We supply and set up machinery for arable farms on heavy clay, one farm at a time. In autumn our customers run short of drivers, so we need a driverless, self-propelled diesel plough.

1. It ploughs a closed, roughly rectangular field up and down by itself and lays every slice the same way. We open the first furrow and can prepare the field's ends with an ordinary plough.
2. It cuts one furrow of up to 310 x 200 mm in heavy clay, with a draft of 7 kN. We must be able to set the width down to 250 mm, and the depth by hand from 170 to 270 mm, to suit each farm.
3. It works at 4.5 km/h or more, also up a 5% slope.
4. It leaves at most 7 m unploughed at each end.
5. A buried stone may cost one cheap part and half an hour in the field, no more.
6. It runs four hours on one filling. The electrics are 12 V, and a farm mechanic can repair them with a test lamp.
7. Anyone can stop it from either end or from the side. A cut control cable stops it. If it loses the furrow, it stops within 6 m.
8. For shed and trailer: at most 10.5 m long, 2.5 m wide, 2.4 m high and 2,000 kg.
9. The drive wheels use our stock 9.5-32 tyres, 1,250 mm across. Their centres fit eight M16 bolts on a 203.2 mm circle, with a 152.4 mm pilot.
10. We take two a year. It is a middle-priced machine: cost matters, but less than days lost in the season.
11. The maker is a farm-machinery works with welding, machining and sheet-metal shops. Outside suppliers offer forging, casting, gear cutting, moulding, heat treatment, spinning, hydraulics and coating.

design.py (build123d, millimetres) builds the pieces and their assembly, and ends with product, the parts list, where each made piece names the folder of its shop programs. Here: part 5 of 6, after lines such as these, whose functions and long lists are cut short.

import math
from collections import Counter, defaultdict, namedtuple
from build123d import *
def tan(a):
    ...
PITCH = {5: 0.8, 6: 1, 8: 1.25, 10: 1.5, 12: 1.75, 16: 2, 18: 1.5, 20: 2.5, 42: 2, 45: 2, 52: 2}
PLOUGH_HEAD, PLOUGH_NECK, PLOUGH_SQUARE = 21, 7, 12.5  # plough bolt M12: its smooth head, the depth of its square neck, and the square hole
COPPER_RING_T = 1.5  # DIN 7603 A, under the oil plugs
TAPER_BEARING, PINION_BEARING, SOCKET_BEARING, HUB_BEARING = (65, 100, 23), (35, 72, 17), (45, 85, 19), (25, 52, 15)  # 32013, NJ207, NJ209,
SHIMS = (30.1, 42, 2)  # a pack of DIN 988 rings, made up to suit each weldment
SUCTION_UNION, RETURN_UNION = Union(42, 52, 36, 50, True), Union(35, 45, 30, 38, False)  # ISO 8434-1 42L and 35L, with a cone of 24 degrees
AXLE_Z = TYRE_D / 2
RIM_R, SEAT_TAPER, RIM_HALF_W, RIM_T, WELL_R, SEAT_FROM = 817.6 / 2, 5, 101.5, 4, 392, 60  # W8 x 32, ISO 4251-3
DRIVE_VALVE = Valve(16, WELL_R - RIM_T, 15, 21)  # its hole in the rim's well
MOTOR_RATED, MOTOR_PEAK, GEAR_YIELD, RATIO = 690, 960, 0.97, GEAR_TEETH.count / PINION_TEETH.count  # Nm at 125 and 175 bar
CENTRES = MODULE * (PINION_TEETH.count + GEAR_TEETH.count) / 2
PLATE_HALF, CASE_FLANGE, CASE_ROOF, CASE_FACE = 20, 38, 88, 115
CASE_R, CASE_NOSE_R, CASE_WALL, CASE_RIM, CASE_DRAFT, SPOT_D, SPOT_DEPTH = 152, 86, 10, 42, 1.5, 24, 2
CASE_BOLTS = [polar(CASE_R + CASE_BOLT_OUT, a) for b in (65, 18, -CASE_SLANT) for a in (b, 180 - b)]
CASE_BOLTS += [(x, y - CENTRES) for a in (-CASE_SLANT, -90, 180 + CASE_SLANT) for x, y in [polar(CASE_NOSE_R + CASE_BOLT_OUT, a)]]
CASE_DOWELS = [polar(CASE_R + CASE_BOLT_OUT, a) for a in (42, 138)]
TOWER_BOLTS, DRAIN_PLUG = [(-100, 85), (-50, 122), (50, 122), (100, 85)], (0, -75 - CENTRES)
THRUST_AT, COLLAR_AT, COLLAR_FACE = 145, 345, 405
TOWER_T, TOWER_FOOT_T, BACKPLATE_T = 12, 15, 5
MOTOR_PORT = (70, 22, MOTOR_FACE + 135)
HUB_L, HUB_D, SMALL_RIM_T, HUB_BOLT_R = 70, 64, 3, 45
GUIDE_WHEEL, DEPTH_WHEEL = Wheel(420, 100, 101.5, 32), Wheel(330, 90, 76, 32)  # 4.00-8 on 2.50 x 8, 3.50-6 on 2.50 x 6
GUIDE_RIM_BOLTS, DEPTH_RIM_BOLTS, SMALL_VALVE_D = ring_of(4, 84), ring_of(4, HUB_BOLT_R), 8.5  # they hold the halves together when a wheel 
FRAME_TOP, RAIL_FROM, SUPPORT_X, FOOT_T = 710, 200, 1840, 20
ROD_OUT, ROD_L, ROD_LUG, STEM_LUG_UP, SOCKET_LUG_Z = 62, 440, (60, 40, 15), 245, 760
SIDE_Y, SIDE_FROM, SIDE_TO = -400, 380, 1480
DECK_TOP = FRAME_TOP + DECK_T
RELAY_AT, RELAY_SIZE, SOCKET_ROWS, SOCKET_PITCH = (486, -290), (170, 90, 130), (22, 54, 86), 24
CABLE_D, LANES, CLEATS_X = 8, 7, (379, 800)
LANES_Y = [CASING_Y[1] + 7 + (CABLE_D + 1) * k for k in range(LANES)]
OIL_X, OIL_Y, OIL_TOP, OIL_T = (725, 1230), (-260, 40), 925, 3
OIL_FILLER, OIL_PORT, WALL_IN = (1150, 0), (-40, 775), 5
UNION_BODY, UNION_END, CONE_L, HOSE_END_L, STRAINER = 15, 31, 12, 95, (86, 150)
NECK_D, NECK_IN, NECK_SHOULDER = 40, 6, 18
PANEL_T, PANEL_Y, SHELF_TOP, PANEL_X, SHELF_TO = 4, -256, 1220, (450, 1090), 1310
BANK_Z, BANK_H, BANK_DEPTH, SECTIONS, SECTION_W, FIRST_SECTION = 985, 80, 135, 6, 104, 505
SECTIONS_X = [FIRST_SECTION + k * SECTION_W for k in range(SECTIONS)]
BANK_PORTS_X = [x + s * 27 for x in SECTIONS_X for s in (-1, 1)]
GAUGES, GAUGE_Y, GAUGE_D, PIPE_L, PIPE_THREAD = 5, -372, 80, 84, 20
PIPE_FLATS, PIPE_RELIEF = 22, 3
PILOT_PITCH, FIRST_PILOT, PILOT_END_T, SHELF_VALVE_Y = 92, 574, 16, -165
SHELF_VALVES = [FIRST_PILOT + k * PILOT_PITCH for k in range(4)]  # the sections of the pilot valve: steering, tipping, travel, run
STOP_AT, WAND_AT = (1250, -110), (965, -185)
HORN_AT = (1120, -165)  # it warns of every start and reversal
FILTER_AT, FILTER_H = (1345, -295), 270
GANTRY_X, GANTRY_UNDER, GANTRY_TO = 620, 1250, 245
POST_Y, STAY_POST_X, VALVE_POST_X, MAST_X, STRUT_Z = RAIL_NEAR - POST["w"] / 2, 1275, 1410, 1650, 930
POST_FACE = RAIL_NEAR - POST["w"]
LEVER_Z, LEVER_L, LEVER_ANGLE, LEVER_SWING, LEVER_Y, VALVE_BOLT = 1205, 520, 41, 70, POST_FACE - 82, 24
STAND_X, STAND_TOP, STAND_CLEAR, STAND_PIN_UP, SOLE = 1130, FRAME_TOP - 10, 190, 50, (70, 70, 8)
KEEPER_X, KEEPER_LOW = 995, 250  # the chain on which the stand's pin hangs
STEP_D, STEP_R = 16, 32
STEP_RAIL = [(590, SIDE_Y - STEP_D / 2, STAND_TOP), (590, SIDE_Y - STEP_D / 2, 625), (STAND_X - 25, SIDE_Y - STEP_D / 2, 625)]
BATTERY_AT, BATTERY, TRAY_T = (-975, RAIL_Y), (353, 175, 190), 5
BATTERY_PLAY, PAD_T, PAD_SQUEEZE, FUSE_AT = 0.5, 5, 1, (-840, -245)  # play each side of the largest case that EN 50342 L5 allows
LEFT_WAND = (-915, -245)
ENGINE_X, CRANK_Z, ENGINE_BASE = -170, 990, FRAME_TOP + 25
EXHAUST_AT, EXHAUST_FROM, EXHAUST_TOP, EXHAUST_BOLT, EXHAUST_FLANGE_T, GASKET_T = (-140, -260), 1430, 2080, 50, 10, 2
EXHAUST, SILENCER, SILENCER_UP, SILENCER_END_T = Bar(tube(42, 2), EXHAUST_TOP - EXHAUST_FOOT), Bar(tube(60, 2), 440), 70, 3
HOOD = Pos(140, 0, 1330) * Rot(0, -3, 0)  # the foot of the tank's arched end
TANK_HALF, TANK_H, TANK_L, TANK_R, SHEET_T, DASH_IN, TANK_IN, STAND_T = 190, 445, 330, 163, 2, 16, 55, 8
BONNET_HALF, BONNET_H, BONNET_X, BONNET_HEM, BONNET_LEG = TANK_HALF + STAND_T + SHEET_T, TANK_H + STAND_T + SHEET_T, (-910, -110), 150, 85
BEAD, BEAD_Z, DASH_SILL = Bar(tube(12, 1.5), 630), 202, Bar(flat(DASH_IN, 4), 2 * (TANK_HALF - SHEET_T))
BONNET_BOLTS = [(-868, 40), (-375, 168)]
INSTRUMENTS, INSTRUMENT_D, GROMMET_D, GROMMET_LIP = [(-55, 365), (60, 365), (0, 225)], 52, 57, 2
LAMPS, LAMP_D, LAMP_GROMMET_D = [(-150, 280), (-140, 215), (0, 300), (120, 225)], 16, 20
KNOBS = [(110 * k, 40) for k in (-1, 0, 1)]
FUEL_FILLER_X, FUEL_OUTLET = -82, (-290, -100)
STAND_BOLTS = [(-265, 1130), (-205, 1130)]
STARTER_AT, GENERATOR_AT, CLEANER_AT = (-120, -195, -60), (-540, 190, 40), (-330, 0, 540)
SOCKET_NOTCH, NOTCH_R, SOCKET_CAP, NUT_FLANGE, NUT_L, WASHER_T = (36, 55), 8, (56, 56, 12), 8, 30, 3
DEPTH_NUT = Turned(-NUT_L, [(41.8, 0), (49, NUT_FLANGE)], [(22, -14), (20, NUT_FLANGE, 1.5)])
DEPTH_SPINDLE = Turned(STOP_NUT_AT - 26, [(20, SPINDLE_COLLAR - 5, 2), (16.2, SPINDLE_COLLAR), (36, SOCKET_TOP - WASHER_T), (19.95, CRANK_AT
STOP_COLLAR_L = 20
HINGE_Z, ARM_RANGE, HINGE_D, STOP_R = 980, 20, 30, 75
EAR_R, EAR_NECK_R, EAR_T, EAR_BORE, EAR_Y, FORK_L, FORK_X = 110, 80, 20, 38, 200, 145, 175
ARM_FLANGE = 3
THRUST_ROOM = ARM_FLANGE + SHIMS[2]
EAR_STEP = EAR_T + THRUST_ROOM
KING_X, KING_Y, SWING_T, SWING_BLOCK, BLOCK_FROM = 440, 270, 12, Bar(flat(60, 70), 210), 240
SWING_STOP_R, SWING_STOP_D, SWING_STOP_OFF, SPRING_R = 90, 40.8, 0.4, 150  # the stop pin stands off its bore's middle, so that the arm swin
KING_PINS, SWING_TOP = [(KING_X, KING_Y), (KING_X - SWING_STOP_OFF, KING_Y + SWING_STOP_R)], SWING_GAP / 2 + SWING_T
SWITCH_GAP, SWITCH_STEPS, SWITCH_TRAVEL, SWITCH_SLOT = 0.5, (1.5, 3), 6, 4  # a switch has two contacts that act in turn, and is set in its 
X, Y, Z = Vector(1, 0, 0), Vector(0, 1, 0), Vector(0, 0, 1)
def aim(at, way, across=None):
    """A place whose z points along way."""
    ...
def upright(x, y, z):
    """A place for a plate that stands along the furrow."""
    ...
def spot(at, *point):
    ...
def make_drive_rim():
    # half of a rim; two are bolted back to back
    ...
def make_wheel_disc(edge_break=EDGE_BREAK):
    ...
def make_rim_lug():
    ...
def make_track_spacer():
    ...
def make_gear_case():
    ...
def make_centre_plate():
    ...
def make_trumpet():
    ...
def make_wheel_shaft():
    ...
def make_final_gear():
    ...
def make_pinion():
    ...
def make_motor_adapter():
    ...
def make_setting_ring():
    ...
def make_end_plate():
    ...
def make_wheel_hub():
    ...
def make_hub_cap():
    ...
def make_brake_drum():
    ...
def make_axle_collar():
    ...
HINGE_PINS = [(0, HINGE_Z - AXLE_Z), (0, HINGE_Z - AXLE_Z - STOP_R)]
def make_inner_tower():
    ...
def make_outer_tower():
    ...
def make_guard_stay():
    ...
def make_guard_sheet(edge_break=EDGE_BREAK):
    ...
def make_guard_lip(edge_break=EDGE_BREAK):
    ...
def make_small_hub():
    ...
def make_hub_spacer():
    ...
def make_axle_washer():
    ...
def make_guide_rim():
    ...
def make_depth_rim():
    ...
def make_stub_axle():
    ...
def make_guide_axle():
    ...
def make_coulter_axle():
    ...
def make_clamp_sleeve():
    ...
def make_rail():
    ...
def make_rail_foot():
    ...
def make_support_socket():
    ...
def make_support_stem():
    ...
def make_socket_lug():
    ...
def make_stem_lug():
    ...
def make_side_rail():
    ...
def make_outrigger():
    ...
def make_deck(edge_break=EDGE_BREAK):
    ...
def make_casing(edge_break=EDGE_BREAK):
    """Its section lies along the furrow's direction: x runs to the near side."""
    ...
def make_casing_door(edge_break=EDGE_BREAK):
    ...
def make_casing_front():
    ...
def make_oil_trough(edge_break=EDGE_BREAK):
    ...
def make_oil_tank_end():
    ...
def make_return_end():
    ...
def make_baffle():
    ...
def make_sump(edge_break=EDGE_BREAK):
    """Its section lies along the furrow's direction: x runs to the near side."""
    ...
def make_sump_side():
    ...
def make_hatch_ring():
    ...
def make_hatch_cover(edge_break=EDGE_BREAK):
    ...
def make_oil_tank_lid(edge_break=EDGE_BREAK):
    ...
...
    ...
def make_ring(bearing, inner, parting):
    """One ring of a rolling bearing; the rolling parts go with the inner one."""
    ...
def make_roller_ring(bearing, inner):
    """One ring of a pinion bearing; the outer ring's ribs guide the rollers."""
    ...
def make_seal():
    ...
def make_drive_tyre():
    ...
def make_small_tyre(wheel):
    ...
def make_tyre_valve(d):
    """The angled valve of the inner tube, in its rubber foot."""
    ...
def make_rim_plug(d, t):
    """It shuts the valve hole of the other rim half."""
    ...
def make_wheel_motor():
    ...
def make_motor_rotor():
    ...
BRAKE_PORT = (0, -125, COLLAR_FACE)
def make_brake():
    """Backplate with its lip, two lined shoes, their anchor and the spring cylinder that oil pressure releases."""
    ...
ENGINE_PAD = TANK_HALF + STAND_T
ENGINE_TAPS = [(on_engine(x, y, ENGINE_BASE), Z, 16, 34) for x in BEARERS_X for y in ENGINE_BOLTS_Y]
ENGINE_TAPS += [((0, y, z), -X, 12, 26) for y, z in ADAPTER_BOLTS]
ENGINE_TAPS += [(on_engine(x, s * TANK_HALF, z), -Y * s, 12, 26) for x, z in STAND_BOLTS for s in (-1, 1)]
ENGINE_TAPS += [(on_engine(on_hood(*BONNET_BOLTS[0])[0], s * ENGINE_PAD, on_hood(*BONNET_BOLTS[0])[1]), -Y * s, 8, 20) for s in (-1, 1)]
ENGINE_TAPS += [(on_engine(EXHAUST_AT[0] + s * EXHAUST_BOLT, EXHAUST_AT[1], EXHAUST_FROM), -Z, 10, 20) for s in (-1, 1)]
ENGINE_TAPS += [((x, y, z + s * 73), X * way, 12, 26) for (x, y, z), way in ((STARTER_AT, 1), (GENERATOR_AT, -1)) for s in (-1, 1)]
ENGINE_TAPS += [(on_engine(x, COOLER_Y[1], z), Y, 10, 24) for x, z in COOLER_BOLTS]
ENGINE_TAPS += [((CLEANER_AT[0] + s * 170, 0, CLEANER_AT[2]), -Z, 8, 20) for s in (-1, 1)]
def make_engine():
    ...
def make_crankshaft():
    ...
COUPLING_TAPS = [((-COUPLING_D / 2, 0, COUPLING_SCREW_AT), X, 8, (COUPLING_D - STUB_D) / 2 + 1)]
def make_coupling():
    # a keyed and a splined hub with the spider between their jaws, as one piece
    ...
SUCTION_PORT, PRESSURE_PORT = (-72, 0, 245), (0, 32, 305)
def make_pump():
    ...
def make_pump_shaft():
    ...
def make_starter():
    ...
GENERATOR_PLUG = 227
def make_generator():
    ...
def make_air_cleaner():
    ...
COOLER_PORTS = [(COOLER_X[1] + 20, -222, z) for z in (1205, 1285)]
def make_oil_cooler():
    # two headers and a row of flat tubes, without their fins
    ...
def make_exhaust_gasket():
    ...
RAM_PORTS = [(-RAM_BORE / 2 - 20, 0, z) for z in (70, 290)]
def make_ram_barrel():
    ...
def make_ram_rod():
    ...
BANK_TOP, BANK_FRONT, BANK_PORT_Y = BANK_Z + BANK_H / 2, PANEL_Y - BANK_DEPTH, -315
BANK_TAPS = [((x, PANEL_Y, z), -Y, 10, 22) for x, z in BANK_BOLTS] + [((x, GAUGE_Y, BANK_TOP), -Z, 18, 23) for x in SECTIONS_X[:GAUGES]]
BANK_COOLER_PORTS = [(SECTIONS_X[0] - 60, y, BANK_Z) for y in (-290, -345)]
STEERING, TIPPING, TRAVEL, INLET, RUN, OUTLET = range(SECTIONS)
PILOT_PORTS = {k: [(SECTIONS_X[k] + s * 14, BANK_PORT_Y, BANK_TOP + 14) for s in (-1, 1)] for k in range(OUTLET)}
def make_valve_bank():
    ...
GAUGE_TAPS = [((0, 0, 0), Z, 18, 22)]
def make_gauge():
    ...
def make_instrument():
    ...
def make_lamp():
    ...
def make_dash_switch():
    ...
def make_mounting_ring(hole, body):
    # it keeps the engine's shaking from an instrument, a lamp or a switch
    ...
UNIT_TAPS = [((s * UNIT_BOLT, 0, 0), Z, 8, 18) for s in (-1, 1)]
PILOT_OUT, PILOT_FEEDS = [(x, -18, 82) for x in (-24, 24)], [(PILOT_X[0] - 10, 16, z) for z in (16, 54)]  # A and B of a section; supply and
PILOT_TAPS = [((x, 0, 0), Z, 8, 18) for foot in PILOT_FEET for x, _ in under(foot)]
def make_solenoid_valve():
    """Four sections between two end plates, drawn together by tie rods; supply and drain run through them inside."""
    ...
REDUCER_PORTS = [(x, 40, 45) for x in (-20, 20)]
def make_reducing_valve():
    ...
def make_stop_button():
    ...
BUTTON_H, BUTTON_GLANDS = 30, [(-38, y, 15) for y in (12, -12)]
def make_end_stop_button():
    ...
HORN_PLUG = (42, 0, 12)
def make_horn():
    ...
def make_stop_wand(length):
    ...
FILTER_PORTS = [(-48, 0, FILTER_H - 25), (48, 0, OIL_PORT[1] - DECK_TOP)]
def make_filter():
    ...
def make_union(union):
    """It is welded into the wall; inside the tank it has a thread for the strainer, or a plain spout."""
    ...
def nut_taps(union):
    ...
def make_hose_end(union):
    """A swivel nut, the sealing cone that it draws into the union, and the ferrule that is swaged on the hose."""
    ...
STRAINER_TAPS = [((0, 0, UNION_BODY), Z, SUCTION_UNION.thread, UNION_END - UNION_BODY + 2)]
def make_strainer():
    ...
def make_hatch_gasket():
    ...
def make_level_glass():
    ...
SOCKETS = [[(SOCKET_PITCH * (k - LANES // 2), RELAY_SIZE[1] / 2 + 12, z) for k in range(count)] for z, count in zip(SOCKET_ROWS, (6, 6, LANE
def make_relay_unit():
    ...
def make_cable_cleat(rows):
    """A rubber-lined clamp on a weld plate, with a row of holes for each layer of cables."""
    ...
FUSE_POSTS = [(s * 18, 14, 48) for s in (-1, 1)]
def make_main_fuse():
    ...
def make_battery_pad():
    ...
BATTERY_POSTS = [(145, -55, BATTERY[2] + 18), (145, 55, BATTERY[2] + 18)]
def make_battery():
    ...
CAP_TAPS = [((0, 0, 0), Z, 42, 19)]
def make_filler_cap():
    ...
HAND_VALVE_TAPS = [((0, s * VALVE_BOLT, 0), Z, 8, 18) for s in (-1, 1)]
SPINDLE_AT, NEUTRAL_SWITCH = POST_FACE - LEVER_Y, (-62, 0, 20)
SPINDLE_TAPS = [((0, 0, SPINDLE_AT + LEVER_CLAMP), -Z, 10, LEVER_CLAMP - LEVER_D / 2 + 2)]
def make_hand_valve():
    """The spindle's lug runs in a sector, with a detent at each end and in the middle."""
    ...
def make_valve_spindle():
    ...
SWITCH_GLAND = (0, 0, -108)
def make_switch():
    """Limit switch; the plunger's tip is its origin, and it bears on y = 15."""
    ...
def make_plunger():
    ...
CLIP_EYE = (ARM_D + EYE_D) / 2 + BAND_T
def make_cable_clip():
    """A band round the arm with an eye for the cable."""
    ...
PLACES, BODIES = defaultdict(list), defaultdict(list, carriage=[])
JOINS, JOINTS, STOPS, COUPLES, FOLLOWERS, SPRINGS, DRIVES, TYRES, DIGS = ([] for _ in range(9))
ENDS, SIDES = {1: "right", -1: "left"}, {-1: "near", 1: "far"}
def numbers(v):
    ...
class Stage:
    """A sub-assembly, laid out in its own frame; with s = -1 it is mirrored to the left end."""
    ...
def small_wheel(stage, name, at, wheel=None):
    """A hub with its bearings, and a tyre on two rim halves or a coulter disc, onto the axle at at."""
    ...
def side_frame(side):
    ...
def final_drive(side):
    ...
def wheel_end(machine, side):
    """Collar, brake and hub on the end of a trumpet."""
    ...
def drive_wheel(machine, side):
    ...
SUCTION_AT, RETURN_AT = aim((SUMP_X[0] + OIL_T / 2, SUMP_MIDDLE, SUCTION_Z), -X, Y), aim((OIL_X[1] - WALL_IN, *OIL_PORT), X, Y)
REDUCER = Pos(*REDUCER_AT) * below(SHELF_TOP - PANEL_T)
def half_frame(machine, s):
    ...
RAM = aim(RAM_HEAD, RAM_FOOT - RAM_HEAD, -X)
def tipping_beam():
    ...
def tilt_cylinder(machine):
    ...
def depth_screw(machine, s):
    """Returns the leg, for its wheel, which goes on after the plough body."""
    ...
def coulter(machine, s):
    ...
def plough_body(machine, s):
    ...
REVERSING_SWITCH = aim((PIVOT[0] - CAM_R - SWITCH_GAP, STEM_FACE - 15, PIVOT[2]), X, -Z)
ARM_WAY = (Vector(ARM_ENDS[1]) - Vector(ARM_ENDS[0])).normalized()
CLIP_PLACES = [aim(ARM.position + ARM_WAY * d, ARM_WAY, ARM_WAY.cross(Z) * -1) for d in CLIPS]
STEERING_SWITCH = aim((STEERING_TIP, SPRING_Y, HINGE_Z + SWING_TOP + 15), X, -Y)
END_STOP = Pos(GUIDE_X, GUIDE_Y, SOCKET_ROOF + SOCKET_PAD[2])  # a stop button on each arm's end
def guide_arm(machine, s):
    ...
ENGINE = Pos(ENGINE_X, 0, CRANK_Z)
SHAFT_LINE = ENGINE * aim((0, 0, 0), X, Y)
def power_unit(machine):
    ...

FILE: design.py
def covers(machine):
    t = Stage("fuel tank")
    shell = t.put("Tank shell", HOOD)
    floor = t.put("Tank floor", HOOD * Pos(0, 0, 1.5 * SHEET_T), -Z, weld=shell)
    for x, way in ((-TANK_IN - 1, 1), (4 - TANK_L, -1)):
        t.put("Tank end", HOOD * aim((x, 0, 0), X, Y), HOOD.x_axis.direction * way, weld=[shell, floor])
    dash = t.put("Dash", HOOD * aim((-DASH_IN - SHEET_T / 2, 0, 0), X, Y), weld=shell)
    t.put("Dash sill", HOOD * aim((-DASH_IN / 2, SHEET_T - TANK_HALF, DASH_SILL.section["h"] / 2), Y), -Z, weld=[shell, dash])
    t.put("Tank neck", HOOD * Pos(FUEL_FILLER_X, 0, TANK_H - NECK_IN), weld=shell)
    t.put("Fuel nipple", HOOD * aim((*FUEL_OUTLET, SHEET_T + 5), -Z), weld=floor)
    for s in (-1, 1):
        t.put("Tank stand", upright(0, s * (TANK_HALF + STAND_T / 2), 0), Y * s, weld=shell)
    for y, z in INSTRUMENTS:
        ring = t.put("Instrument ring", HOOD * aim((-DASH_IN, y, z), X), press=dash)
        t.put("Instrument", HOOD * Pos(GROMMET_LIP - DASH_IN, y, z) * Rot(0, 0, 90), HOOD.x_axis.direction, press=ring)
    for y, z in LAMPS + KNOBS:
        ring = t.put("Lamp ring", HOOD * aim((-DASH_IN, y, z), X), press=dash)
        t.put("Warning lamp" if (y, z) in LAMPS else "Dash switch", HOOD * aim((GROMMET_LIP - DASH_IN, y, z), X), press=ring)
    t.put("Filler cap", HOOD * Pos(FUEL_FILLER_X, 0, TANK_H - NECK_IN + NECK_SHOULDER))
    machine.take(t, Z, 450)
    b = Stage("bonnet with cowl", frame=HOOD)
    sheet = b.put("Bonnet", Location())
    b.put("Cowl", aim((BONNET_X[0] + 4, 0, 0), X, Y), -X, weld=sheet)
    for s in (-1, 1):
        b.put("Bonnet bead", aim((BONNET_X[1], s * (BONNET_HALF + BEAD.section["d"] / 2), BEAD_Z), -X), Y * s, weld=sheet)
    for s in (-1, 1):
        machine.fit("Bolt M12x25", aim((0, s * ENGINE_PAD, 0), Y * s), [(x, -s * z) for x, z in STAND_BOLTS], 40)
    machine.take(b, HOOD.z_axis.direction, 500)
    for s in (-1, 1):
        machine.fit("Bolt M8x12", HOOD * aim((0, s * BONNET_HALF, 0), Y * s), [(x, -s * z) for x, z in BONNET_BOLTS], 25)
    machine.put("Exhaust gasket", Pos(*EXHAUST_AT, EXHAUST_FROM + GASKET_T / 2))
    pipe = Stage("exhaust", frame=Pos(*EXHAUST_AT, EXHAUST_FROM + GASKET_T))
    flange = pipe.put("Exhaust flange", Pos(0, 0, EXHAUST_FLANGE_T / 2))
    inner, foot = pipe.put("Exhaust pipe", Pos(0, 0, EXHAUST_FLANGE_T), weld=flange), EXHAUST_FLANGE_T + SILENCER_UP
    lower = pipe.put("Silencer end", Pos(0, 0, foot - SILENCER_END_T / 2), travel=EXHAUST.length, weld=inner)
    outer = pipe.put("Silencer", Pos(0, 0, foot), travel=EXHAUST.length, weld=lower)
    pipe.put("Silencer end", Pos(0, 0, foot + SILENCER.length + SILENCER_END_T / 2), travel=150, weld=[inner, outer])
    machine.take(pipe, Z, 100)
    machine.fit("Bolt M10x25", pipe.frame * Pos(0, 0, EXHAUST_FLANGE_T), [(s * EXHAUST_BOLT, 0) for s in (-1, 1)])


def lay_out():
    m = Stage("machine")
    centre = m.put("Centre plate", upright(0, 0, AXLE_Z))
    for x, z in CASE_DOWELS:
        m.put("Dowel 12x70", upright(x, 35, AXLE_Z + z), press=centre)
    for side in SIDES:
        m.take(final_drive(side), Y * side, 60)
        m.fit("Bolt M12x35", side_frame(side) * Pos(0, 0, CASE_FLANGE - SPOT_DEPTH), CASE_BOLTS, 45)
    m.put("Inner tower", side_frame(1) * Pos(0, 0, CASE_FACE + TOWER_FOOT_T / 2), Z)
    m.fit("Bolt M16x40", side_frame(1) * Pos(0, 0, CASE_FACE + TOWER_FOOT_T), TOWER_BOLTS, 45)
    m.take(tipping_beam(), Y, 480)
    wheel_end(m, 1)
    for s in ENDS:
        half_frame(m, s)
    wheel_end(m, -1)
    for s in ENDS:
        coulter(m, s)
        leg, axle = depth_screw(m, s)
        plough_body(m, s)
        small_wheel(leg, ENDS[s] + " depth wheel", axle, DEPTH_WHEEL)
    for s in ENDS:
        guide_arm(m, s)
    m.put("Hinge spacer", aim((0, CASE_FACE + TOWER_FOOT_T, HINGE_Z), Y), Z)
    outer_ear = EAR_Y + FORK_L + 1.5 * EAR_T
    for y in (EAR_Y - EAR_T / 2 - THRUST_ROOM, outer_ear + ARM_FLANGE, outer_ear + EAR_STEP + ARM_FLANGE):
        m.put("Shim pack", aim((0, y, HINGE_Z), Y), X + Z, 200)
    for _, z in HINGE_PINS:
        m.put("Hinge pin", aim((0, COLLAR_FACE + TOWER_T, AXLE_Z + z), -Y), Y, 350)
        m.put("Lock nut M20", aim((0, CASE_FACE, AXLE_Z + z), -Y), travel=50)
    tilt_cylinder(m)
    power_unit(m)
    covers(m)
    for side in SIDES:
        drive_wheel(m, side)
    return m.steps


def depth_of(body):
    """How many joints lie between a body and the carriage."""
    return 0 if body == "carriage" else 1 + depth_of(next(joint["on"] for joint in JOINTS if joint["moves"] == body))


def run(d, corners, body="carriage", s=1):
    """Points and headings of a cable that is laid round corners on one body; between two runs it hangs in a free bow."""
    points = [Vector(s * x, y, z) for x, y, z in corners]
    ways = [(b - a).normalized() for a, b in zip(points, points[1:])]
    stops = [(points[0], ways[0])]
    for corner, come, go in zip(points[1:], ways, ways[1:]):
        setback = 3.2 * d * tan(come.get_angle(go) / 2)
        stops += [(corner - come * setback, come), (corner + go * setback, go)]
    return [[body, numbers(point), numbers(way)] for point, way in stops + [(points[-1], ways[-1])]]


def laid(d, corners, *more):
    return {"d": d, "finish": "black rubber", "through": sum(more, run(d, corners))}


def from_bank(port, y, *corners):
    x = BANK_PORTS_X[port]
    return [(x, PANEL_Y + 16, BANK_Z), (x, y, BANK_Z), *[(x, *corner) if len(tuple(corner)) == 2 else corner for corner in corners]]


def pilot_hoses():
    """A pair of loops from each section of the pilot valve to the section that it works; the inlet section supplies and drains the valve."""
    out, valves = [], [Vector(x, SHELF_VALVE_Y, SHELF_TOP) for x in SHELF_VALVES]
    for section, valve in zip((STEERING, TIPPING, TRAVEL, RUN), valves):
        for port, to in zip(PILOT_PORTS[section], (valve + Vector(p) for p in PILOT_OUT)):
            out.append(laid(10, [port, (*port[:2], 1310), (to.X, to.Y, 1345), to]))
    for port, (x, y, z), reach, top in zip(PILOT_PORTS[INLET], PILOT_FEEDS[::-1], (45, 75), (1375, 1395)):
        to = Vector(x, SHELF_VALVE_Y + y, SHELF_TOP + z)
        out.append(laid(10, [port, (*port[:2], top), (to.X - reach, to.Y, top), to - X * reach, to]))
    return out


def hoses():
    port_x, apart, port_y = MOTOR_PORT
    levels, brake_y, brake_z = [AXLE_Z - CENTRES + s * apart for s in (1, -1)], COLLAR_FACE - 40, AXLE_Z + BRAKE_PORT[1]
    suction, pressure = (spot(SHAFT_LINE, *port) for port in (SUCTION_PORT, PRESSURE_PORT))
    inlet, outlet = (Vector(*FILTER_AT, DECK_TOP) + Vector(port) for port in FILTER_PORTS)
    drawn, returned = (spot(union, 0, 0, HOSE_END_L) for union in (SUCTION_AT, RETURN_AT))
    bank_out = Vector(SECTIONS_X[-1] + 60, BANK_PORT_Y, BANK_Z)
    out = [laid(SUCTION_UNION.hose, [drawn, (150, drawn.Y, drawn.Z), suction - Y * 168, suction]),
           laid(25, from_bank(6, -200, (-75, 1030), (400, -75, 1030), pressure + X * 165, pressure)),
           laid(25, [bank_out, bank_out + X * 55, inlet - X * 50, inlet]),
           laid(RETURN_UNION.hose, [outlet, outlet + X * 125, (outlet.X + 125, *OIL_PORT), returned]),
           laid(10, from_bank(8, 70, (70, brake_z), (620, 70, brake_z), (620, -brake_y, brake_z), (0, -brake_y, brake_z), (0, -COLLAR_FACE, brake_z))),
           laid(10, from_bank(9, 128, (128, brake_z), (140, 128, brake_z), (140, brake_y, brake_z), (0, brake_y, brake_z), (0, COLLAR_FACE, brake_z))),
           laid(14, [spot(HOOD, *FUEL_OUTLET, -28), spot(HOOD, *FUEL_OUTLET, -105), (-140, -230, 1160), (-440, -230, 1070), (-500, -152, 1065), (-570, -152, 1065)])]
    for start, end in zip(map(Vector, BANK_COOLER_PORTS), map(Vector, COOLER_PORTS)):
        out.append(laid(25, [start, start - X * 190, end + X * 225, end]))
    for k, z in enumerate(levels):
        out += [laid(19, from_bank(k, 70, (70, z), (-port_y, z), (port_x, -port_y, z))),
                laid(19, from_bank(4 + k, 100, (100, z), (200, 100, z), (200, port_y, z), (port_x, port_y, z)))]
    for k, ((x, y, z), port) in enumerate(zip(REDUCER_PORTS, map(Vector, RAM_PORTS))):
        high, low = spot(REDUCER, x, y, z), spot(REDUCER, x, -y, z)
        across = [(-195, 1078), (high.X, -195, 1078)] if k else [(-195, high.Z)]
        out += [laid(14, from_bank(2 + k, -195, *across, (high.X, -195, high.Z), high)),
                laid(14, [low, (low.X, 110, low.Z)], run(14, [spot(RAM, *(port - X * 30)), spot(RAM, *port)], "cylinder"))]
    for port, y, z, side in ((10, -160, 990, 1), (11, -195, 1020, -1)):
        x = VALVE_POST_X + side * 16
        out.append(laid(10, from_bank(port, y, (x, POST_FACE - 36, z), (x, POST_FACE - 36, LEVER_Z - 48))))
    return out + pilot_hoses()


def keeper_chain():
    # its links are not drawn
    top, pin = Vector(KEEPER_X, *STEP_RAIL[1][1:]) - Z * STEP_D / 2, Vector(STAND_X - 8, SIDE_Y - 54, STAND_PIN_Z)
    return {**laid(6, [top, (KEEPER_X, top.Y, KEEPER_LOW), (KEEPER_X + 60, pin.Y, KEEPER_LOW), pin]), "finish": "zinc steel"}


def from_relays(row, k, *corners):
    """From a socket into its own lane behind the casing; a corner (x, z) stays in the lane."""
    x, y, z = Vector(*RELAY_AT, DECK_TOP) + Vector(SOCKETS[row][k])
    lane = LANES_Y[k]
    return [(x, y, z), (x, lane, z), *[(corner[0] or x, lane, corner[1] or z) if len(tuple(corner)) == 2 else corner for corner in corners]]


def to_arm(k, x, y):
    """From the middle row of sockets over the pump, to where the bow over the arms' hinge begins."""
    z = 1180 - 15 * k
    return from_relays(1, k, (345, None), (345, z), (x, y, z), (x, y, z + 40))


def feeler_cable(s, k):
    eyes, over_plate = [spot(at, 0, CLIP_EYE, 0) for at in CLIP_PLACES], HINGE_Z + SWING_TOP + CABLE_D
    gland = spot(END_STOP, *BUTTON_GLANDS[0])
    between_pins = KING_Y + SWING_STOP_R / 2
    on_fork = [(50, 290 + 6 * s, 1120), (50, 290 + 6 * s, over_plate), (300, between_pins, over_plate), (KING_X + 50, between_pins, over_plate)]
    on_arm = [eyes[0] - ARM_WAY * 40, eyes[-1] + ARM_WAY * 70, gland - X * 60, gland]
    return laid(CABLE_D, to_arm(k, s * 50, 150), run(CABLE_D, on_fork, ENDS[s] + " arm", s), run(CABLE_D, on_arm, ENDS[s] + " swing", s))


def switch_lead(s):
    """From the end stop button to the reversing switch, with a bow for the head tube's travel."""
    start, end = spot(END_STOP, *BUTTON_GLANDS[1]), spot(REVERSING_SWITCH, *SWITCH_GLAND)
    corners = [start, start - X * 40, start + Vector(-45, -90), (end.X - 60, (start.Y + end.Y) / 2 - 40, end.Z - 40), end - X * 55, end]
    return {**laid(CABLE_D, corners), "through": run(CABLE_D, corners, ENDS[s] + " swing", s)}


def steering_cable(s, k):
    gland = spot(STEERING_SWITCH, *SWITCH_GLAND)
    on_fork = [(85, 330, 1125), (85, 330, 1075), (200, 335, 1075), gland - X * 55, gland]
    return laid(CABLE_D, to_arm(k, s * 85, 175), run(CABLE_D, on_fork, ENDS[s] + " arm", s))


def wiring():
    plus, minus = (Vector(*BATTERY_AT, FRAME_TOP + TRAY_T) + Vector(post) for post in BATTERY_POSTS)
    solenoid, generator = Vector(STARTER_AT) + ENGINE.position - Y * 76, Vector(GENERATOR_AT) + ENGINE.position + X * GENERATOR_PLUG
    over_axle, gland = [(300, None), (200, 812)], Vector(0, EAR_Y + EAR_STEP + FORK_L + EAR_T / 2 - 15, HINGE_Z + EAR_R + SWITCH_GAP - SWITCH_GLAND[2])
    fuse_in, fuse_out = (Vector(*FUSE_AT, FRAME_TOP + TRAY_T) + Vector(post) for post in FUSE_POSTS)
    dials = [lambda up, y=y, z=z: spot(HOOD, -30, y, z + up) for y, z in INSTRUMENTS]
    out = [laid(12, [plus, plus + Z * 70, solenoid - X * 410, solenoid - X * 170]),
           laid(12, [minus, minus + Z * 55, (ENGINE_X - 580, minus.Y, minus.Z + 55)]),
           laid(CABLE_D, [plus - X * 9, (fuse_in.X - 30, plus.Y, plus.Z), (fuse_in.X - 30, fuse_in.Y, plus.Z), fuse_in + Z * 50, fuse_in]),
           laid(CABLE_D, from_relays(0, 0, *over_axle, (-60, 812), solenoid + X * 110, solenoid - X * 55)),
           laid(CABLE_D, from_relays(0, 1, *over_axle, (-590, 812), (-640, -150, 900), (-640, -150, CRANK_Z + 20))),
           laid(CABLE_D, from_relays(0, 2, *over_axle, (-760, 812), (-760, LEFT_WAND[1], 775), (LEFT_WAND[0] + 32, LEFT_WAND[1], 775))),
           laid(CABLE_D, from_relays(0, 3, *over_axle, (-787, 812), (-787, fuse_out.Y + 45, 812), fuse_out + Z * 49, fuse_out)),
           laid(CABLE_D, from_relays(0, 4, *over_axle, (-780, 812), (-780, minus.Z - 7), minus + Vector(0, -50, -7), minus + Vector(0, -9, -7))),
           laid(CABLE_D, from_relays(0, 5, (300, None), (200, 800), (100, 800), (20, LANES_Y[4], 800), (-775, LANES_Y[4], 800), (-775, 137, 800),
                                     (generator.X + 45, 137, 800), (generator.X + 45, 137, generator.Z), generator + X * 45, generator)),
           laid(CABLE_D, from_relays(1, 0, (345, None), (345, 1180), spot(HOOD, -45, 0, -90), spot(HOOD, -45, 0, INSTRUMENTS[2][1] - INSTRUMENT_D / 2))),
           laid(CABLE_D, to_arm(1, 0, 110), run(CABLE_D, [gland + Z * 20, gland], "left arm")),
           feeler_cable(-1, 2), feeler_cable(1, 3), switch_lead(-1), switch_lead(1), steering_cable(-1, 4), steering_cable(1, 5)]
    for fitting in LAMPS + KNOBS:
        middle, to = (spot(HOOD, -30, y, z) for y, z in (INSTRUMENTS[2], fitting))
        way = (to - middle).normalized()
        out.append(laid(4, [middle + way * INSTRUMENT_D / 2, to - way * LAMP_D / 2]))
    button, horn = Vector(STOP_AT[0] - 36, STOP_AT[1], SHELF_TOP + 20), Vector(*HORN_AT, SHELF_TOP) + Vector(HORN_PLUG)
    out.append(laid(4, [button, button - X * 18, horn + X * 18, horn]))
    for dial_, s in zip(dials, (-1, 1)):
        start = dials[2](24) + Y * s * 10
        out.append(laid(4, [start, start + Z * 25, dial_(-55), dial_(-INSTRUMENT_D / 2)]))
    plugs = [(x, SHELF_VALVE_Y + 30, 83) for x in SHELF_VALVES] + [(WAND_AT[0] + 10, WAND_AT[1] + 20, 40), (STOP_AT[0], STOP_AT[1] + 36, 30)]
    low, neutral = OIL_TOP + SOCKET_ROWS[0], spot(upright(VALVE_POST_X, POST_FACE, LEVER_Z), *NEUTRAL_SWITCH)
    out.append(laid(CABLE_D, from_relays(2, 0, (None, low), (neutral.X - 55, low), neutral - X * 55, neutral)))
    for k, (x, y, z) in enumerate(sorted(plugs, reverse=True), 1):
        lane = [(None, low), (x, low)] if x > GANTRY_X else [(None, low)]
        out.append(laid(CABLE_D, from_relays(2, k, *lane, (x, -20, low), (x, -20, SHELF_TOP + z), (x, y, SHELF_TOP + z))))
    return out


# ================================================================ materials, finishes and bought parts
DARK, GREY, PALE = "#3b3d3f paint", "#7d8082 paint", "#c9cbca paint"
S355, SHEET, BRONZE = "structural steel S355", "steel DC01", "phosphor bronze"
MADE = {
    (S355, DARK): """Centre plate, Inner tower, Outer tower, Guard stay, Rail, Rail foot, Support socket, Support stem, Socket lug, Stem lug, Side rail,
        Outrigger, Gantry post, Gantry arm, Tilt lug, Stay post, Strut, Engine bearer, Beam, Outer beam, Beam flange, Beam cap, Beam hub, Beam cheek, Leg lug,
        Depth leg, Clamp sleeve, Coulter stem, Coulter head, Coulter arm, Plough leg, Right frog, Left frog, Board brace, Brace foot, Guide stem, Rim lug, Exhaust flange,
        Axle collar, Stub axle, Coulter axle, Drive rim, Hatch ring, Hatch cover, Guide axle, Trip cheek, Pivot sleeve, Shear sleeve, Coulter pad, Motor adapter""",
    (S355, GREY): """Valve post, Mast, Long stay, Short stay, Stand brace, Stand foot, Stand sole, Step rail, Depth socket, Socket cap, Crank boss, Crank, Hand lever, Lever grip,
        Fuel nipple, Tank neck, Guide rim, Depth rim, Track spacer, Grease boss, Stand tie""",
    (S355, PALE): """Stand leg, Arm ear, Cam ear, Switch ear, Fork tube, Arm tube, Head tube, Head plate, Feeler block, Feeler cam, Right feeler, Left feeler,
        Right landside, Left landside, Feeler stop, Upper swing plate, Lower swing plate, Swing block, Spring seat, Striker, Guide socket, Socket pad, Feeler boss""",
    ("mild steel S235", DARK): "Guard sheet, Guard lip, Valve panel, Battery tray, Battery strap, Sump, Sump side",
    ("mild steel S235", GREY): "Wheel disc, Oil trough, Oil tank end, Return end, Oil tank lid, Dash sill",
    ("mild steel S235", "steel"): "Baffle",
    ("mild steel S235", PALE): "Deck, Tank stand, Exhaust pipe, Silencer, Silencer end, Bonnet bead",
    (SHEET, GREY): "Casing, Casing door, Casing front, Tank shell, Tank floor, Tank end, Dash",
    (SHEET, PALE): "Bonnet, Cowl",
    ("cast iron", DARK): "Gear case, Brake drum, Trumpet",
    ("ductile iron", GREY): "Wheel hub",
    ("steel C45", GREY): "Hub cap, Small hub",
    ("steel C45", "steel"): "End plate, Hub spacer, Setting ring, Stop collar",
    ("steel C45", "zinc steel"): "Axle washer, Clevis pin, Hinge spacer, Depth spindle, Standpipe",
    ("alloy steel 42CrMo4", "steel"): "Wheel shaft, Right share, Left share, Hinge pin, King pin, Feeler pin",
    ("spring steel", DARK): "Arm spring",
    ("case-hardening steel 16MnCr5", "steel"): "Final gear, Pinion",
    ("wear steel 450 HB", "steel"): "Right mouldboard, Left mouldboard, Heel, Coulter disc",
    (BRONZE, "bronze"): "Beam bush, Arm bush, Feeler bush, Depth nut, Thrust washer",
    ("aluminium 6061-T6", "aluminium"): "Pump adapter",
}
MADE = {" ".join(name.split()): kind for kind, names in MADE.items() for name in names.split(",")}
STANDARDS = {"Bolt": "ISO4017", "Cap screw": "ISO4762", "Sunk screw": "ISO10642", "Set screw": "ISO4026", "Nut": "ISO4032", "Lock nut": "ISO7040",
             "Dowel": "ISO2338", "Washer": "ISO7089"}
# Bolts and screws are of grade 10.9 but for the shear bolts, and those in tapped holes go in with locking compound.
# The joints of gear case, trumpets, motors, their adapters and hub caps, and all threads that reach oil, are set in liquid sealant.
# Plates and sawn ends that are drawn square lose their burr when they are dressed for welding and painting.
# Bushes, depth screws and the outer wheel bearings are packed with grease. The exhaust's paint is heat-resisting.


def threads(table, male=False):
    return [{"male": male, "d": d, "pitch": PITCH[d], "from": numbers(mouth), "to": numbers(Vector(mouth) + Vector(way) * depth)} for mouth, way, d, depth in table]


def bought(name, grams, finish="steel", material="steel", taps=()):
    return {"bought": name, "grams": grams, "finish": finish, "material": material, **({"threads": threads(taps)} if taps else {})}


def screwed_in(entry, *table):
    return {**entry, "threads": threads(table, male=True)}


def union_entry(union, grams):
    name = f"weld-in {'bulkhead ' * union.threaded_inside}union ISO 8434-1 {union.tube}L, M{union.thread} x 2, 24 degree cone"
    sides = (-1, 1) if union.threaded_inside else (1,)
    return screwed_in(bought(name, grams), *[((0, 0, s * UNION_END), -Z * s, union.thread, UNION_END - UNION_BODY) for s in sides])


def pair(name, **parts):
    return {piece.replace("_", " "): bought(name, *more) for piece, more in parts.items()}


BOUGHT = {
    "Drive tyre valve": bought("angled tube valve for a 16 hole", 15, "black rubber", "rubber"),  # a valve is part of its inner tube
    "Small tyre valve": bought("angled tube valve for an 8.5 hole", 6, "black rubber", "rubber"),
    "Drive rim plug": bought("rim plug for a 16 hole", 2, "black rubber", "rubber"),
    "Small rim plug": bought("rim plug for an 8.5 hole", 1, "black rubber", "rubber"),
    "Drive tyre": bought("tractor tyre 9.5-32 with tube", 38000, "#55565a rubber", "rubber"),
    "Guide tyre": bought("ribbed implement tyre 4.00-8 with tube", 2200, "#55565a rubber", "rubber"),
    "Depth tyre": bought("ribbed implement tyre 3.50-6 with tube", 1400, "#55565a rubber", "rubber"),
    **pair("air-cooled three-cylinder diesel engine, 2.9 l, 29 kW at 2000 rpm, with fuel solenoid, oil pressure and temperature switches",
           Engine=(285000, DARK, "cast iron", ENGINE_TAPS), Crankshaft=(65000,)),
    **pair("hydraulic gear pump 45 cm3, 175 bar, SAE B flange and shaft with 13 splines", Pump=(11000, DARK, "cast iron"), Pump_shaft=(2500,)),
    "Coupling": bought("flexible jaw coupling, size 38, 325 Nm, one hub 38 with keyway, the other with SAE B splines", 2500, "steel", "steel", COUPLING_TAPS),
    **pair(f"orbital hydraulic motor 400 cm3, {MOTOR_RATED} Nm at 125 bar, SAE B flange, 1 1/4 inch shaft with 14 splines",
           Wheel_motor=(13000, DARK, "cast iron"), Motor_rotor=(2500,)),
    **pair("hydraulic cylinder 50/25, stroke 220, 200 bar, eyes with spherical bearings", Cylinder_barrel=(3200, DARK), Cylinder_rod=(1600, "chrome")),
    **pair("rotary hydraulic vent valve with three detents of 15 Nm (stop, creep, run) and a switch that tells them",
           Hand_valve=(1800, GREY, "cast iron", HAND_VALVE_TAPS), Valve_spindle=(700, GREY, "steel", SPINDLE_TAPS)),
    **pair("two-step limit switch with sprung plunger, 12 V 6 A, IP65", Limit_switch=(220, PALE, "zinc"), Switch_plunger=(30,)),
    **pair("taper roller bearing 32013, 65 x 100 x 23", Taper_bearing_cup=(220,), Taper_bearing_cone=(410,)),
    **pair("cylindrical roller bearing NJ207, 35 x 72 x 17", Pinion_bearing_outer=(130,), Pinion_bearing_inner=(180,)),
    **pair("cylindrical roller bearing NJ209, 45 x 85 x 19", Socket_bearing_outer=(190,), Socket_bearing_inner=(260,)),
    "Hub bearing outer": {"bought": "BEARING 6205"},
    "Hub bearing inner": {"bought": "BEARING 6205"},
    "Shaft seal": bought("double-lip shaft seal DIN 3760 AS 80 x 100 x 10", 50, "black rubber", "rubber NBR"),
    "Brake": bought("spring-applied drum brake 260 x 60 with a lipped backplate, released by oil pressure or by its screw", 8000, DARK),
    "Starter": bought("starter motor 12 V 2.2 kW with solenoid", 11000, DARK),
    "Generator": bought("generator 12 V 160 W with regulator", 8000, DARK),
    "Air cleaner": bought("air cleaner with foot", 3000, DARK),
    "Battery": bought("lead-acid starter battery 12 V 88 Ah", 23000, "black plastic", "PP"),
    "Relay unit": bought("relay and fuse unit 12 V 30 A with time relays and keyed sockets", 2500, GREY, "steel", UNIT_TAPS),
    "Valve bank": bought("six-section hydraulic valve bank, 90 l/min, spring-centred pilot-operated spools, with unloading and relief valve 175 bar, flow divider, "
                         "pressure-compensated creep regulator 12 l/min, towing bypass and cooler bypass", 30000, DARK, "cast iron", BANK_TAPS),
    "Solenoid valve": bought("four-section solenoid pilot valve, spring-centred 4/3 spools, common supply and drain, 12 V 30 W a coil", 10500, DARK, "steel", PILOT_TAPS),
    "Reducing valve": bought("twin relieving pressure reducing valve with return checks, set to 59 and 76 bar, and flow regulators of 8.7 and 6.8 l/min",
                             2600, DARK, "steel", UNIT_TAPS),
    "Oil cooler": bought("air-blast oil cooler 7 kW, 90 l/min, 16 bar", 4000, "aluminium", "aluminium"),
    "Return union": union_entry(RETURN_UNION, 450),
    "Suction union": union_entry(SUCTION_UNION, 580),
    "Hose end": bought("swaged hose end 35L with 24 degree sealing cone, O-ring and swivel nut M45 x 2", 520, "zinc steel", "steel", nut_taps(RETURN_UNION)),
    "Suction hose end": bought("swaged hose end 42L with 24 degree sealing cone, O-ring and swivel nut M52 x 2", 800, "zinc steel", "steel", nut_taps(SUCTION_UNION)),
    "Suction strainer": bought("suction strainer 125 um, 130 l/min, M52 x 2", 400, "zinc steel", "steel", STRAINER_TAPS),
    "Hatch gasket": bought("flat gasket 264 x 194 x 2 for a tank's cleaning cover", 60, "black rubber", "rubber NBR"),
    "Level glass": bought("weld-on oil level glass, ports at 70", 400),
    "Main fuse": bought("strip fuse 40 A in a closed box", 120, "black plastic", "bakelite", UNIT_TAPS),
    "Battery pad": bought("rubber pad 150 x 30 x 5", 27, "black rubber", "rubber EPDM"),
    "Cable cleat": bought("rubber-lined clamp on a weld plate, for seven cables of 8", 130, "zinc steel"),
    "Double cable cleat": bought("rubber-lined clamp on a weld plate, for fourteen cables of 8", 250, "zinc steel"),
    "Exhaust gasket": bought("copper exhaust gasket, two bolts at 100", 60, "copper", "copper"),
    "Copper ring 16": bought("copper sealing ring DIN 7603 A 16 x 22 x 1.5", 2.3, "copper", "copper"),
    "Copper ring 10": bought("copper sealing ring DIN 7603 A 10 x 16 x 1.5", 1.6, "copper", "copper"),
    "Breather": screwed_in(bought("gear case breather M16", 70, "zinc steel"), ((0, 0, 0), -Z, 16, 16)),
    "Grease nipple": screwed_in(bought("grease nipple DIN 71412 A M8", 6, "zinc steel"), ((0, 0, 0), -Z, 8, 8)),
    **{f"Plough bolt M12x{length}": screwed_in(bought(f"square-neck countersunk plough bolt M12 x {length}, grade 10.9", length + 6),
                                               ((0, 0, -length), Z, 12, length - PLOUGH_NECK)) for length in (30, 35, 40, 50)},
    "Shear bolt M10x120": screwed_in(bought("hexagon shear bolt M10 x 120, threaded to the head, grade 8.8", 75, "zinc steel"), ((0, 0, 0), -Z, 10, 120)),
    "Shear bolt M6x35": screwed_in(bought("hexagon shear bolt M6 x 35, threaded to the head, grade 8.8", 9, "zinc steel"), ((0, 0, 0), -Z, 6, 35)),
    "Shim pack": bought("shim rings DIN 988 30 x 42 of 0.2 to 1, a pack 2 thick", 11),
    "Return filter": bought("hydraulic return filter 90 l/min", 1800, PALE, "aluminium", UNIT_TAPS),
    "Gauge": bought("pressure gauge 80, 250 bar, M18 x 1.5", 350, "white paint", "steel", GAUGE_TAPS),
    "Instrument": bought("dash instrument 52, 12 V, push-in", 150, "white paint"),
    "Instrument ring": bought("rubber mounting ring for a 52 instrument", 5, "black rubber", "rubber NBR"),
    "Lamp ring": bought("rubber mounting ring for a 16 lamp", 2, "black rubber", "rubber NBR"),
    "Warning lamp": bought("panel lamp 16, 12 V 2 W, push-in", 10, "clear", "PC"),
    "Dash switch": bought("pull switch with a steel barrel of 16 and a knob, 12 V 6 A, push-in", 25, "black plastic"),
    "Horn": bought("disc horn 90 on a foot, 12 V 3 A", 500, DARK, "steel", UNIT_TAPS),
    "End stop button": bought("latching emergency stop button in a junction box, 12 V 6 A, IP65", 260, GREY, "zinc"),
    "Stop button": bought("emergency stop button, start key and three hold-to-run switches in one housing, 12 V 6 A", 450, GREY, "zinc", UNIT_TAPS),
    "Right stop wand": bought("wobble-stick stop switch 520, 12 V 6 A", 450, PALE, "zinc", UNIT_TAPS),

    "Left stop wand": bought("wobble-stick stop switch 715, 12 V 6 A", 500, PALE, "zinc", UNIT_TAPS),
    "Filler cap": bought("vented filler cap M42 x 2", 110, DARK, "steel", CAP_TAPS),
    "Cable clip": {**bought("band clip 60 with cable eye", 13, "zinc steel"), "flexible": True},
    "Key 18x11": bought("parallel key DIN 6885 A 18 x 11 x 56", 80),
    "Key 10x8": bought("parallel key DIN 6885 A 10 x 8 x 40", 24),
    "Height rod": {"bought": f"ROD M16x{ROD_L}"},
}
PLANNED = {"Depth spindle": threads([((0, 0, DEPTH_SPINDLE.start), Z, 20, DEPTH_SPINDLE.outside[0][1] - DEPTH_SPINDLE.start)], male=True),
           "Standpipe": threads([((0, 0, z), Z, 18, PIPE_THREAD - PIPE_RELIEF) for z in (-PIPE_THREAD, PIPE_L + PIPE_RELIEF)], male=True),
           "Stop collar": threads([((0, 0, 0), -Z, 20, STOP_COLLAR_L)]),
           "Depth nut": threads([((0, 0, NUT_FLANGE), -Z, 20, NUT_FLANGE - DEPTH_NUT.inside[0][1])])}


def piece_entry(name):
    if name in MADE:
        return {"folder": name.lower().replace(" ", "_"), "material": MADE[name][0], "finish": MADE[name][1], **({"threads": PLANNED[name]} if name in PLANNED else {})}
    kind, _, size = name.rpartition(" ")
    return BOUGHT.get(name) or {"bought": f"{STANDARDS[kind]} {size}"}


def copies(name, piece):
    return [at * piece for at in PLACES[name]]


if __name__ == "__main__":
    order = lay_out()
    assembly = Compound(children=[
        *copies("Centre plate", make_centre_plate()),  # Centre plate
        *copies("Trumpet", make_trumpet()),  # Trumpet
        *copies("Wheel shaft", make_wheel_shaft()),  # Wheel shaft
        *copies("Setting ring", make_setting_ring()),  # Setting ring
        *copies("Taper bearing cup", make_ring(TAPER_BEARING, False, (84, 92))),  # Taper bearing cup
        *copies("Taper bearing cone", make_ring(TAPER_BEARING, True, (84, 92))),  # Taper bearing cone
        *copies("Shaft seal", make_seal()),  # Shaft seal
        *copies("Gear case", make_gear_case()),  # Gear case
        *copies("Final gear", make_final_gear()),  # Final gear
        *copies("End plate", make_end_plate()),  # End plate
        *copies("Pinion", make_pinion()),  # Pinion
        *copies("Pinion bearing outer", make_roller_ring(PINION_BEARING, False)),  # Pinion bearing outer
        *copies("Pinion bearing inner", make_roller_ring(PINION_BEARING, True)),  # Pinion bearing inner
        *copies("Socket bearing outer", make_roller_ring(SOCKET_BEARING, False)),  # Socket bearing outer
        *copies("Socket bearing inner", make_roller_ring(SOCKET_BEARING, True)),  # Socket bearing inner
        *copies("Motor adapter", make_motor_adapter()),  # Motor adapter
        *copies("Wheel motor", make_wheel_motor()),  # Wheel motor
        *copies("Motor rotor", make_motor_rotor()),  # Motor rotor
        *copies("Copper ring 16", make_washer(16.2, 22, COPPER_RING_T)),  # Copper ring 16
        *copies("Breather", make_breather()),  # Breather
        *copies("Copper ring 10", make_washer(10.2, 16, COPPER_RING_T)),  # Copper ring 10
        *copies("Inner tower", make_inner_tower()),  # Inner tower
        *copies("Beam hub", make_beam_hub()),  # Beam hub
        *copies("Beam cheek", make_beam_cheek()),  # Beam cheek
        *copies("Beam", make_beam()),  # Beam
        *copies("Beam flange", make_beam_flange()),  # Beam flange
        *copies("Outer beam", make_outer_beam()),  # Outer beam
        *copies("Trip cheek", make_trip_cheek()),  # Trip cheek
        *copies("Pivot sleeve", make_pivot_sleeve()),  # Pivot sleeve
        *copies("Shear sleeve", make_shear_sleeve()),  # Shear sleeve
        *copies("Beam cap", make_beam_cap()),  # Beam cap
        *copies("Depth socket", make_depth_socket()),  # Depth socket
        *copies("Socket cap", make_socket_cap()),  # Socket cap
        *copies("Grease boss", make_grease_boss()),  # Grease boss
        *copies("Coulter pad", make_coulter_pad()),  # Coulter pad
        *copies("Clamp sleeve", make_clamp_sleeve()),  # Clamp sleeve
        *copies("Leg lug", make_leg_lug()),  # Leg lug
        *copies("Tilt lug", make_tilt_lug()),  # Tilt lug
        *copies("Beam bush", make_beam_bush()),  # Beam bush
        *copies("Grease nipple", make_grease_nipple()),  # Grease nipple
        *copies("Axle collar", make_axle_collar()),  # Axle collar
        *copies("Outer tower", make_outer_tower()),  # Outer tower
        *copies("Brake", make_brake()),  # Brake
        *copies("Wheel hub", make_wheel_hub()),  # Wheel hub
        *copies("Brake drum", make_brake_drum()),  # Brake drum
        *copies("Hub cap", make_hub_cap()),  # Hub cap
        *copies("Rail", make_rail()),  # Rail
        *copies("Rail foot", make_rail_foot()),  # Rail foot
        *copies("Support socket", make_support_socket()),  # Support socket
        *copies("Socket lug", make_socket_lug()),  # Socket lug
        *copies("Outrigger", make_outrigger()),  # Outrigger
        *copies("Side rail", make_side_rail()),  # Side rail
        *copies("Gantry post", make_gantry_post()),  # Gantry post
        *copies("Gantry arm", make_gantry_arm()),  # Gantry arm
        *copies("Deck", make_deck()),  # Deck
        *copies("Oil trough", make_oil_trough()),  # Oil trough
        *copies("Oil tank end", make_oil_tank_end()),  # Oil tank end
        *copies("Return end", make_return_end()),  # Return end
        *copies("Return union", make_union(RETURN_UNION)),  # Return union
        *copies("Baffle", make_baffle()),  # Baffle
        *copies("Level glass", make_level_glass()),  # Level glass
        *copies("Tank neck", make_tank_neck()),  # Tank neck
        *copies("Oil tank lid", make_oil_tank_lid()),  # Oil tank lid
        *copies("Cable cleat", make_cable_cleat(1)),  # Cable cleat
        *copies("Double cable cleat", make_cable_cleat(2)),  # Double cable cleat
        *copies("Sump", make_sump()),  # Sump
        *copies("Sump side", make_sump_side()),  # Sump side
        *copies("Suction union", make_union(SUCTION_UNION)),  # Suction union
        *copies("Hatch ring", make_hatch_ring()),  # Hatch ring
        *copies("Valve panel", make_valve_panel()),  # Valve panel
        *copies("Stay post", make_stay_post()),  # Stay post
        *copies("Valve post", make_valve_post()),  # Valve post
        *copies("Mast", make_mast()),  # Mast
        *copies("Strut", make_strut()),  # Strut
        *copies("Long stay", make_long_stay()),  # Long stay
        *copies("Short stay", make_short_stay()),  # Short stay
        *copies("Stand leg", make_stand_leg()),  # Stand leg
        *copies("Stand brace", make_stand_brace()),  # Stand brace
        *copies("Stand tie", make_stand_tie()),  # Stand tie
        *copies("Step rail", make_step_rail()),  # Step rail
        *copies("Casing", make_casing()),  # Casing
        *copies("Casing front", make_casing_front()),  # Casing front
        *copies("Relay unit", make_relay_unit()),  # Relay unit
        *copies("Casing door", make_casing_door()),  # Casing door
        *copies("Suction strainer", make_strainer()),  # Suction strainer
        *copies("Hatch gasket", make_hatch_gasket()),  # Hatch gasket
        *copies("Hatch cover", make_hatch_cover()),  # Hatch cover
        *copies("Suction hose end", make_hose_end(SUCTION_UNION)),  # Suction hose end
        *copies("Hose end", make_hose_end(RETURN_UNION)),  # Hose end
        *copies("Return filter", make_filter()),  # Return filter
        *copies("Reducing valve", make_reducing_valve()),  # Reducing valve
        *copies("Solenoid valve", make_solenoid_valve()),  # Solenoid valve
        *copies("Stop button", make_stop_button()),  # Stop button
        *copies("Horn", make_horn()),  # Horn
        *copies("Right stop wand", make_stop_wand(520)),  # Right stop wand
        *copies("Valve bank", make_valve_bank()),  # Valve bank
        *copies("Standpipe", make_standpipe()),  # Standpipe
        *copies("Gauge", make_gauge()),  # Gauge
        *copies("Filler cap", make_filler_cap()),  # Filler cap
        *copies("Hand valve", make_hand_valve()),  # Hand valve
        *copies("Valve spindle", make_valve_spindle()),  # Valve spindle
        *copies("Hand lever", make_hand_lever()),  # Hand lever
        *copies("Lever grip", make_lever_grip()),  # Lever grip
        *copies("Stand foot", make_stand_foot()),  # Stand foot
        *copies("Stand sole", make_stand_sole()),  # Stand sole
        *copies("Support stem", make_support_stem()),  # Support stem
        *copies("Stub axle", make_stub_axle()),  # Stub axle
        *copies("Stem lug", make_stem_lug()),  # Stem lug
        *copies("Height rod", make_height_rod()),  # Height rod
        *copies("Small hub", make_small_hub()),  # Small hub
        *copies("Hub bearing outer", make_ring(HUB_BEARING, False, 33.6)),  # Hub bearing outer
        *copies("Hub bearing inner", make_ring(HUB_BEARING, True, 33.6)),  # Hub bearing inner
        *copies("Hub spacer", make_hub_spacer()),  # Hub spacer
        *copies("Guide rim", make_guide_rim()),  # Guide rim
        *copies("Guide tyre", make_small_tyre(GUIDE_WHEEL)),  # Guide tyre
        *copies("Small tyre valve", make_tyre_valve(SMALL_VALVE_D)),  # Small tyre valve
        *copies("Small rim plug", make_rim_plug(SMALL_VALVE_D, SMALL_RIM_T)),  # Small rim plug
        *copies("Axle washer", make_axle_washer()),  # Axle washer
        *copies("Engine bearer", make_engine_bearer()),  # Engine bearer
        *copies("Battery tray", make_battery_tray()),  # Battery tray
        *copies("Battery", make_battery()),  # Battery
        *copies("Battery strap", make_battery_strap()),  # Battery strap
        *copies("Battery pad", make_battery_pad()),  # Battery pad
        *copies("Left stop wand", make_stop_wand(715)),  # Left stop wand
        *copies("Main fuse", make_main_fuse()),  # Main fuse
        *copies("Guard stay", make_guard_stay()),  # Guard stay
        *copies("Guard sheet", make_guard_sheet()),  # Guard sheet
        *copies("Guard lip", make_guard_lip()),  # Guard lip
        *copies("Coulter stem", make_coulter_stem()),  # Coulter stem
        *copies("Coulter head", make_coulter_head()),  # Coulter head
        *copies("Coulter arm", make_coulter_arm()),  # Coulter arm
        *copies("Coulter axle", make_coulter_axle()),  # Coulter axle
        *copies("Coulter disc", make_coulter_disc()),  # Coulter disc
        *copies("Depth leg", make_depth_leg()),  # Depth leg
        *copies("Depth spindle", make_depth_spindle()),  # Depth spindle
        *copies("Depth nut", make_depth_nut()),  # Depth nut
        *copies("Stop collar", make_stop_collar()),  # Stop collar
        *copies("Thrust washer", make_thrust_washer()),  # Thrust washer
        *copies("Crank boss", make_crank_boss()),  # Crank boss
        *copies("Crank", make_crank()),  # Crank
        *copies("Plough leg", make_plough_leg()),  # Plough leg
        *copies("Right frog", make_right_frog()),  # Right frog
        *copies("Right landside", make_right_landside()),  # Right landside
        *copies("Board brace", make_board_brace()),  # Board brace
        *copies("Brace foot", make_brace_foot()),  # Brace foot
        *copies("Heel", make_heel()),  # Heel
        *copies("Right mouldboard", make_right_mouldboard()),  # Right mouldboard
        *copies("Right share", make_right_share()),  # Right share
        *copies("Depth rim", make_depth_rim()),  # Depth rim
        *copies("Depth tyre", make_small_tyre(DEPTH_WHEEL)),  # Depth tyre
        *copies("Left frog", make_left_frog()),  # Left frog
        *copies("Left landside", make_left_landside()),  # Left landside
        *copies("Left mouldboard", make_left_mouldboard()),  # Left mouldboard
        *copies("Left share", make_left_share()),  # Left share
        *copies("Fork tube", make_fork_tube()),  # Fork tube
        *copies("Arm ear", make_arm_ear()),  # Arm ear
        *copies("Cam ear", make_cam_ear()),  # Cam ear
        *copies("Lower swing plate", make_lower_swing_plate()),  # Lower swing plate
        *copies("Spring seat", make_spring_seat()),  # Spring seat
        *copies("Upper swing plate", make_upper_swing_plate()),  # Upper swing plate
        *copies("Arm spring", make_arm_spring()),  # Arm spring
        *copies("Swing block", make_swing_block()),  # Swing block
        *copies("Striker", make_striker()),  # Striker
        *copies("King pin", make_king_pin()),  # King pin
        *copies("Arm tube", make_arm_tube()),  # Arm tube
        *copies("Guide socket", make_guide_socket()),  # Guide socket
        *copies("Socket pad", make_socket_pad()),  # Socket pad
        *copies("End stop button", make_end_stop_button()),  # End stop button
        *copies("Guide stem", make_guide_stem()),  # Guide stem
        *copies("Head tube", make_head_tube()),  # Head tube
        *copies("Head plate", make_head_plate()),  # Head plate
        *copies("Feeler pin", make_feeler_pin()),  # Feeler pin
        *copies("Feeler stop", make_feeler_stop()),  # Feeler stop
        *copies("Arm bush", make_arm_bush()),  # Arm bush
        *copies("Cable clip", make_cable_clip()),  # Cable clip
        *copies("Guide axle", make_guide_axle()),  # Guide axle
        *copies("Shim pack", make_washer(*SHIMS)),  # Shim pack
        *copies("Feeler boss", make_feeler_boss()),  # Feeler boss
        *copies("Feeler block", make_feeler_block()),  # Feeler block
        *copies("Feeler cam", make_feeler_cam()),  # Feeler cam
        *copies("Right feeler", make_right_feeler()),  # Right feeler
        *copies("Feeler bush", make_feeler_bush()),  # Feeler bush
        *copies("Limit switch", make_switch()),  # Limit switch
        *copies("Switch plunger", make_plunger()),  # Switch plunger
        *copies("Switch ear", make_switch_ear()),  # Switch ear
        *copies("Left feeler", make_left_feeler()),  # Left feeler
        *copies("Hinge spacer", make_hinge_spacer()),  # Hinge spacer
        *copies("Hinge pin", make_hinge_pin()),  # Hinge pin
        *copies("Cylinder barrel", make_ram_barrel()),  # Cylinder barrel
        *copies("Cylinder rod", make_ram_rod()),  # Cylinder rod
        *copies("Clevis pin", make_clevis_pin()),  # Clevis pin
        *copies("Engine", make_engine()),  # Engine
        *copies("Crankshaft", make_crankshaft()),  # Crankshaft
        *copies("Coupling", make_coupling()),  # Coupling
        *copies("Pump adapter", make_pump_adapter()),  # Pump adapter
        *copies("Pump", make_pump()),  # Pump
        *copies("Pump shaft", make_pump_shaft()),  # Pump shaft
        *copies("Starter", make_starter()),  # Starter
        *copies("Generator", make_generator()),  # Generator
        *copies("Air cleaner", make_air_cleaner()),  # Air cleaner
        *copies("Oil cooler", make_oil_cooler()),  # Oil cooler
        *copies("Tank shell", make_tank_shell()),  # Tank shell
        *copies("Tank floor", make_tank_floor()),  # Tank floor
        *copies("Tank end", make_tank_end()),  # Tank end
        *copies("Dash", make_dash()),  # Dash
        *copies("Dash sill", make_dash_sill()),  # Dash sill
        *copies("Fuel nipple", make_fuel_nipple()),  # Fuel nipple
        *copies("Tank stand", make_tank_stand()),  # Tank stand
        *copies("Instrument ring", make_mounting_ring(GROMMET_D, INSTRUMENT_D)),  # Instrument ring
        *copies("Instrument", make_instrument()),  # Instrument
        *copies("Lamp ring", make_mounting_ring(LAMP_GROMMET_D, LAMP_D)),  # Lamp ring
        *copies("Warning lamp", make_lamp()),  # Warning lamp
        *copies("Dash switch", make_dash_switch()),  # Dash switch
        *copies("Bonnet", make_bonnet()),  # Bonnet
        *copies("Cowl", make_cowl()),  # Cowl
        *copies("Bonnet bead", make_bonnet_bead()),  # Bonnet bead
        *copies("Exhaust gasket", make_exhaust_gasket()),  # Exhaust gasket
        *copies("Exhaust flange", make_exhaust_flange()),  # Exhaust flange
        *copies("Exhaust pipe", make_exhaust_pipe()),  # Exhaust pipe
        *copies("Silencer", make_silencer()),  # Silencer
        *copies("Silencer end", make_silencer_end()),  # Silencer end
        *copies("Track spacer", make_track_spacer()),  # Track spacer
        *copies("Wheel disc", make_wheel_disc()),  # Wheel disc
        *copies("Rim lug", make_rim_lug()),  # Rim lug
        *copies("Drive rim", make_drive_rim()),  # Drive rim
        *copies("Drive tyre", make_drive_tyre()),  # Drive tyre
        *copies("Drive tyre valve", make_tyre_valve(DRIVE_VALVE.d)),  # Drive tyre valve
        *copies("Drive rim plug", make_rim_plug(DRIVE_VALVE.d, RIM_T)),  # Drive rim plug
        *copies("Bolt M6x16", make_bolt(6, 16)),  # Bolt M6x16
        *copies("Bolt M8x12", make_bolt(8, 12)),  # Bolt M8x12
        *copies("Bolt M8x16", make_bolt(8, 16)),  # Bolt M8x16
        *copies("Bolt M8x20", make_bolt(8, 20)),  # Bolt M8x20
        *copies("Bolt M8x35", make_bolt(8, 35)),  # Bolt M8x35
        *copies("Bolt M10x20", make_bolt(10, 20)),  # Bolt M10x20
        *copies("Bolt M10x25", make_bolt(10, 25)),  # Bolt M10x25
        *copies("Bolt M10x65", make_bolt(10, 65)),  # Bolt M10x65
        *copies("Bolt M12x25", make_bolt(12, 25)),  # Bolt M12x25
        *copies("Bolt M12x35", make_bolt(12, 35)),  # Bolt M12x35
        *copies("Bolt M12x40", make_bolt(12, 40)),  # Bolt M12x40
        *copies("Bolt M16x16", make_bolt(16, 16)),  # Bolt M16x16
        *copies("Bolt M16x40", make_bolt(16, 40)),  # Bolt M16x40
        *copies("Bolt M16x45", make_bolt(16, 45)),  # Bolt M16x45
        *copies("Bolt M16x50", make_bolt(16, 50)),  # Bolt M16x50
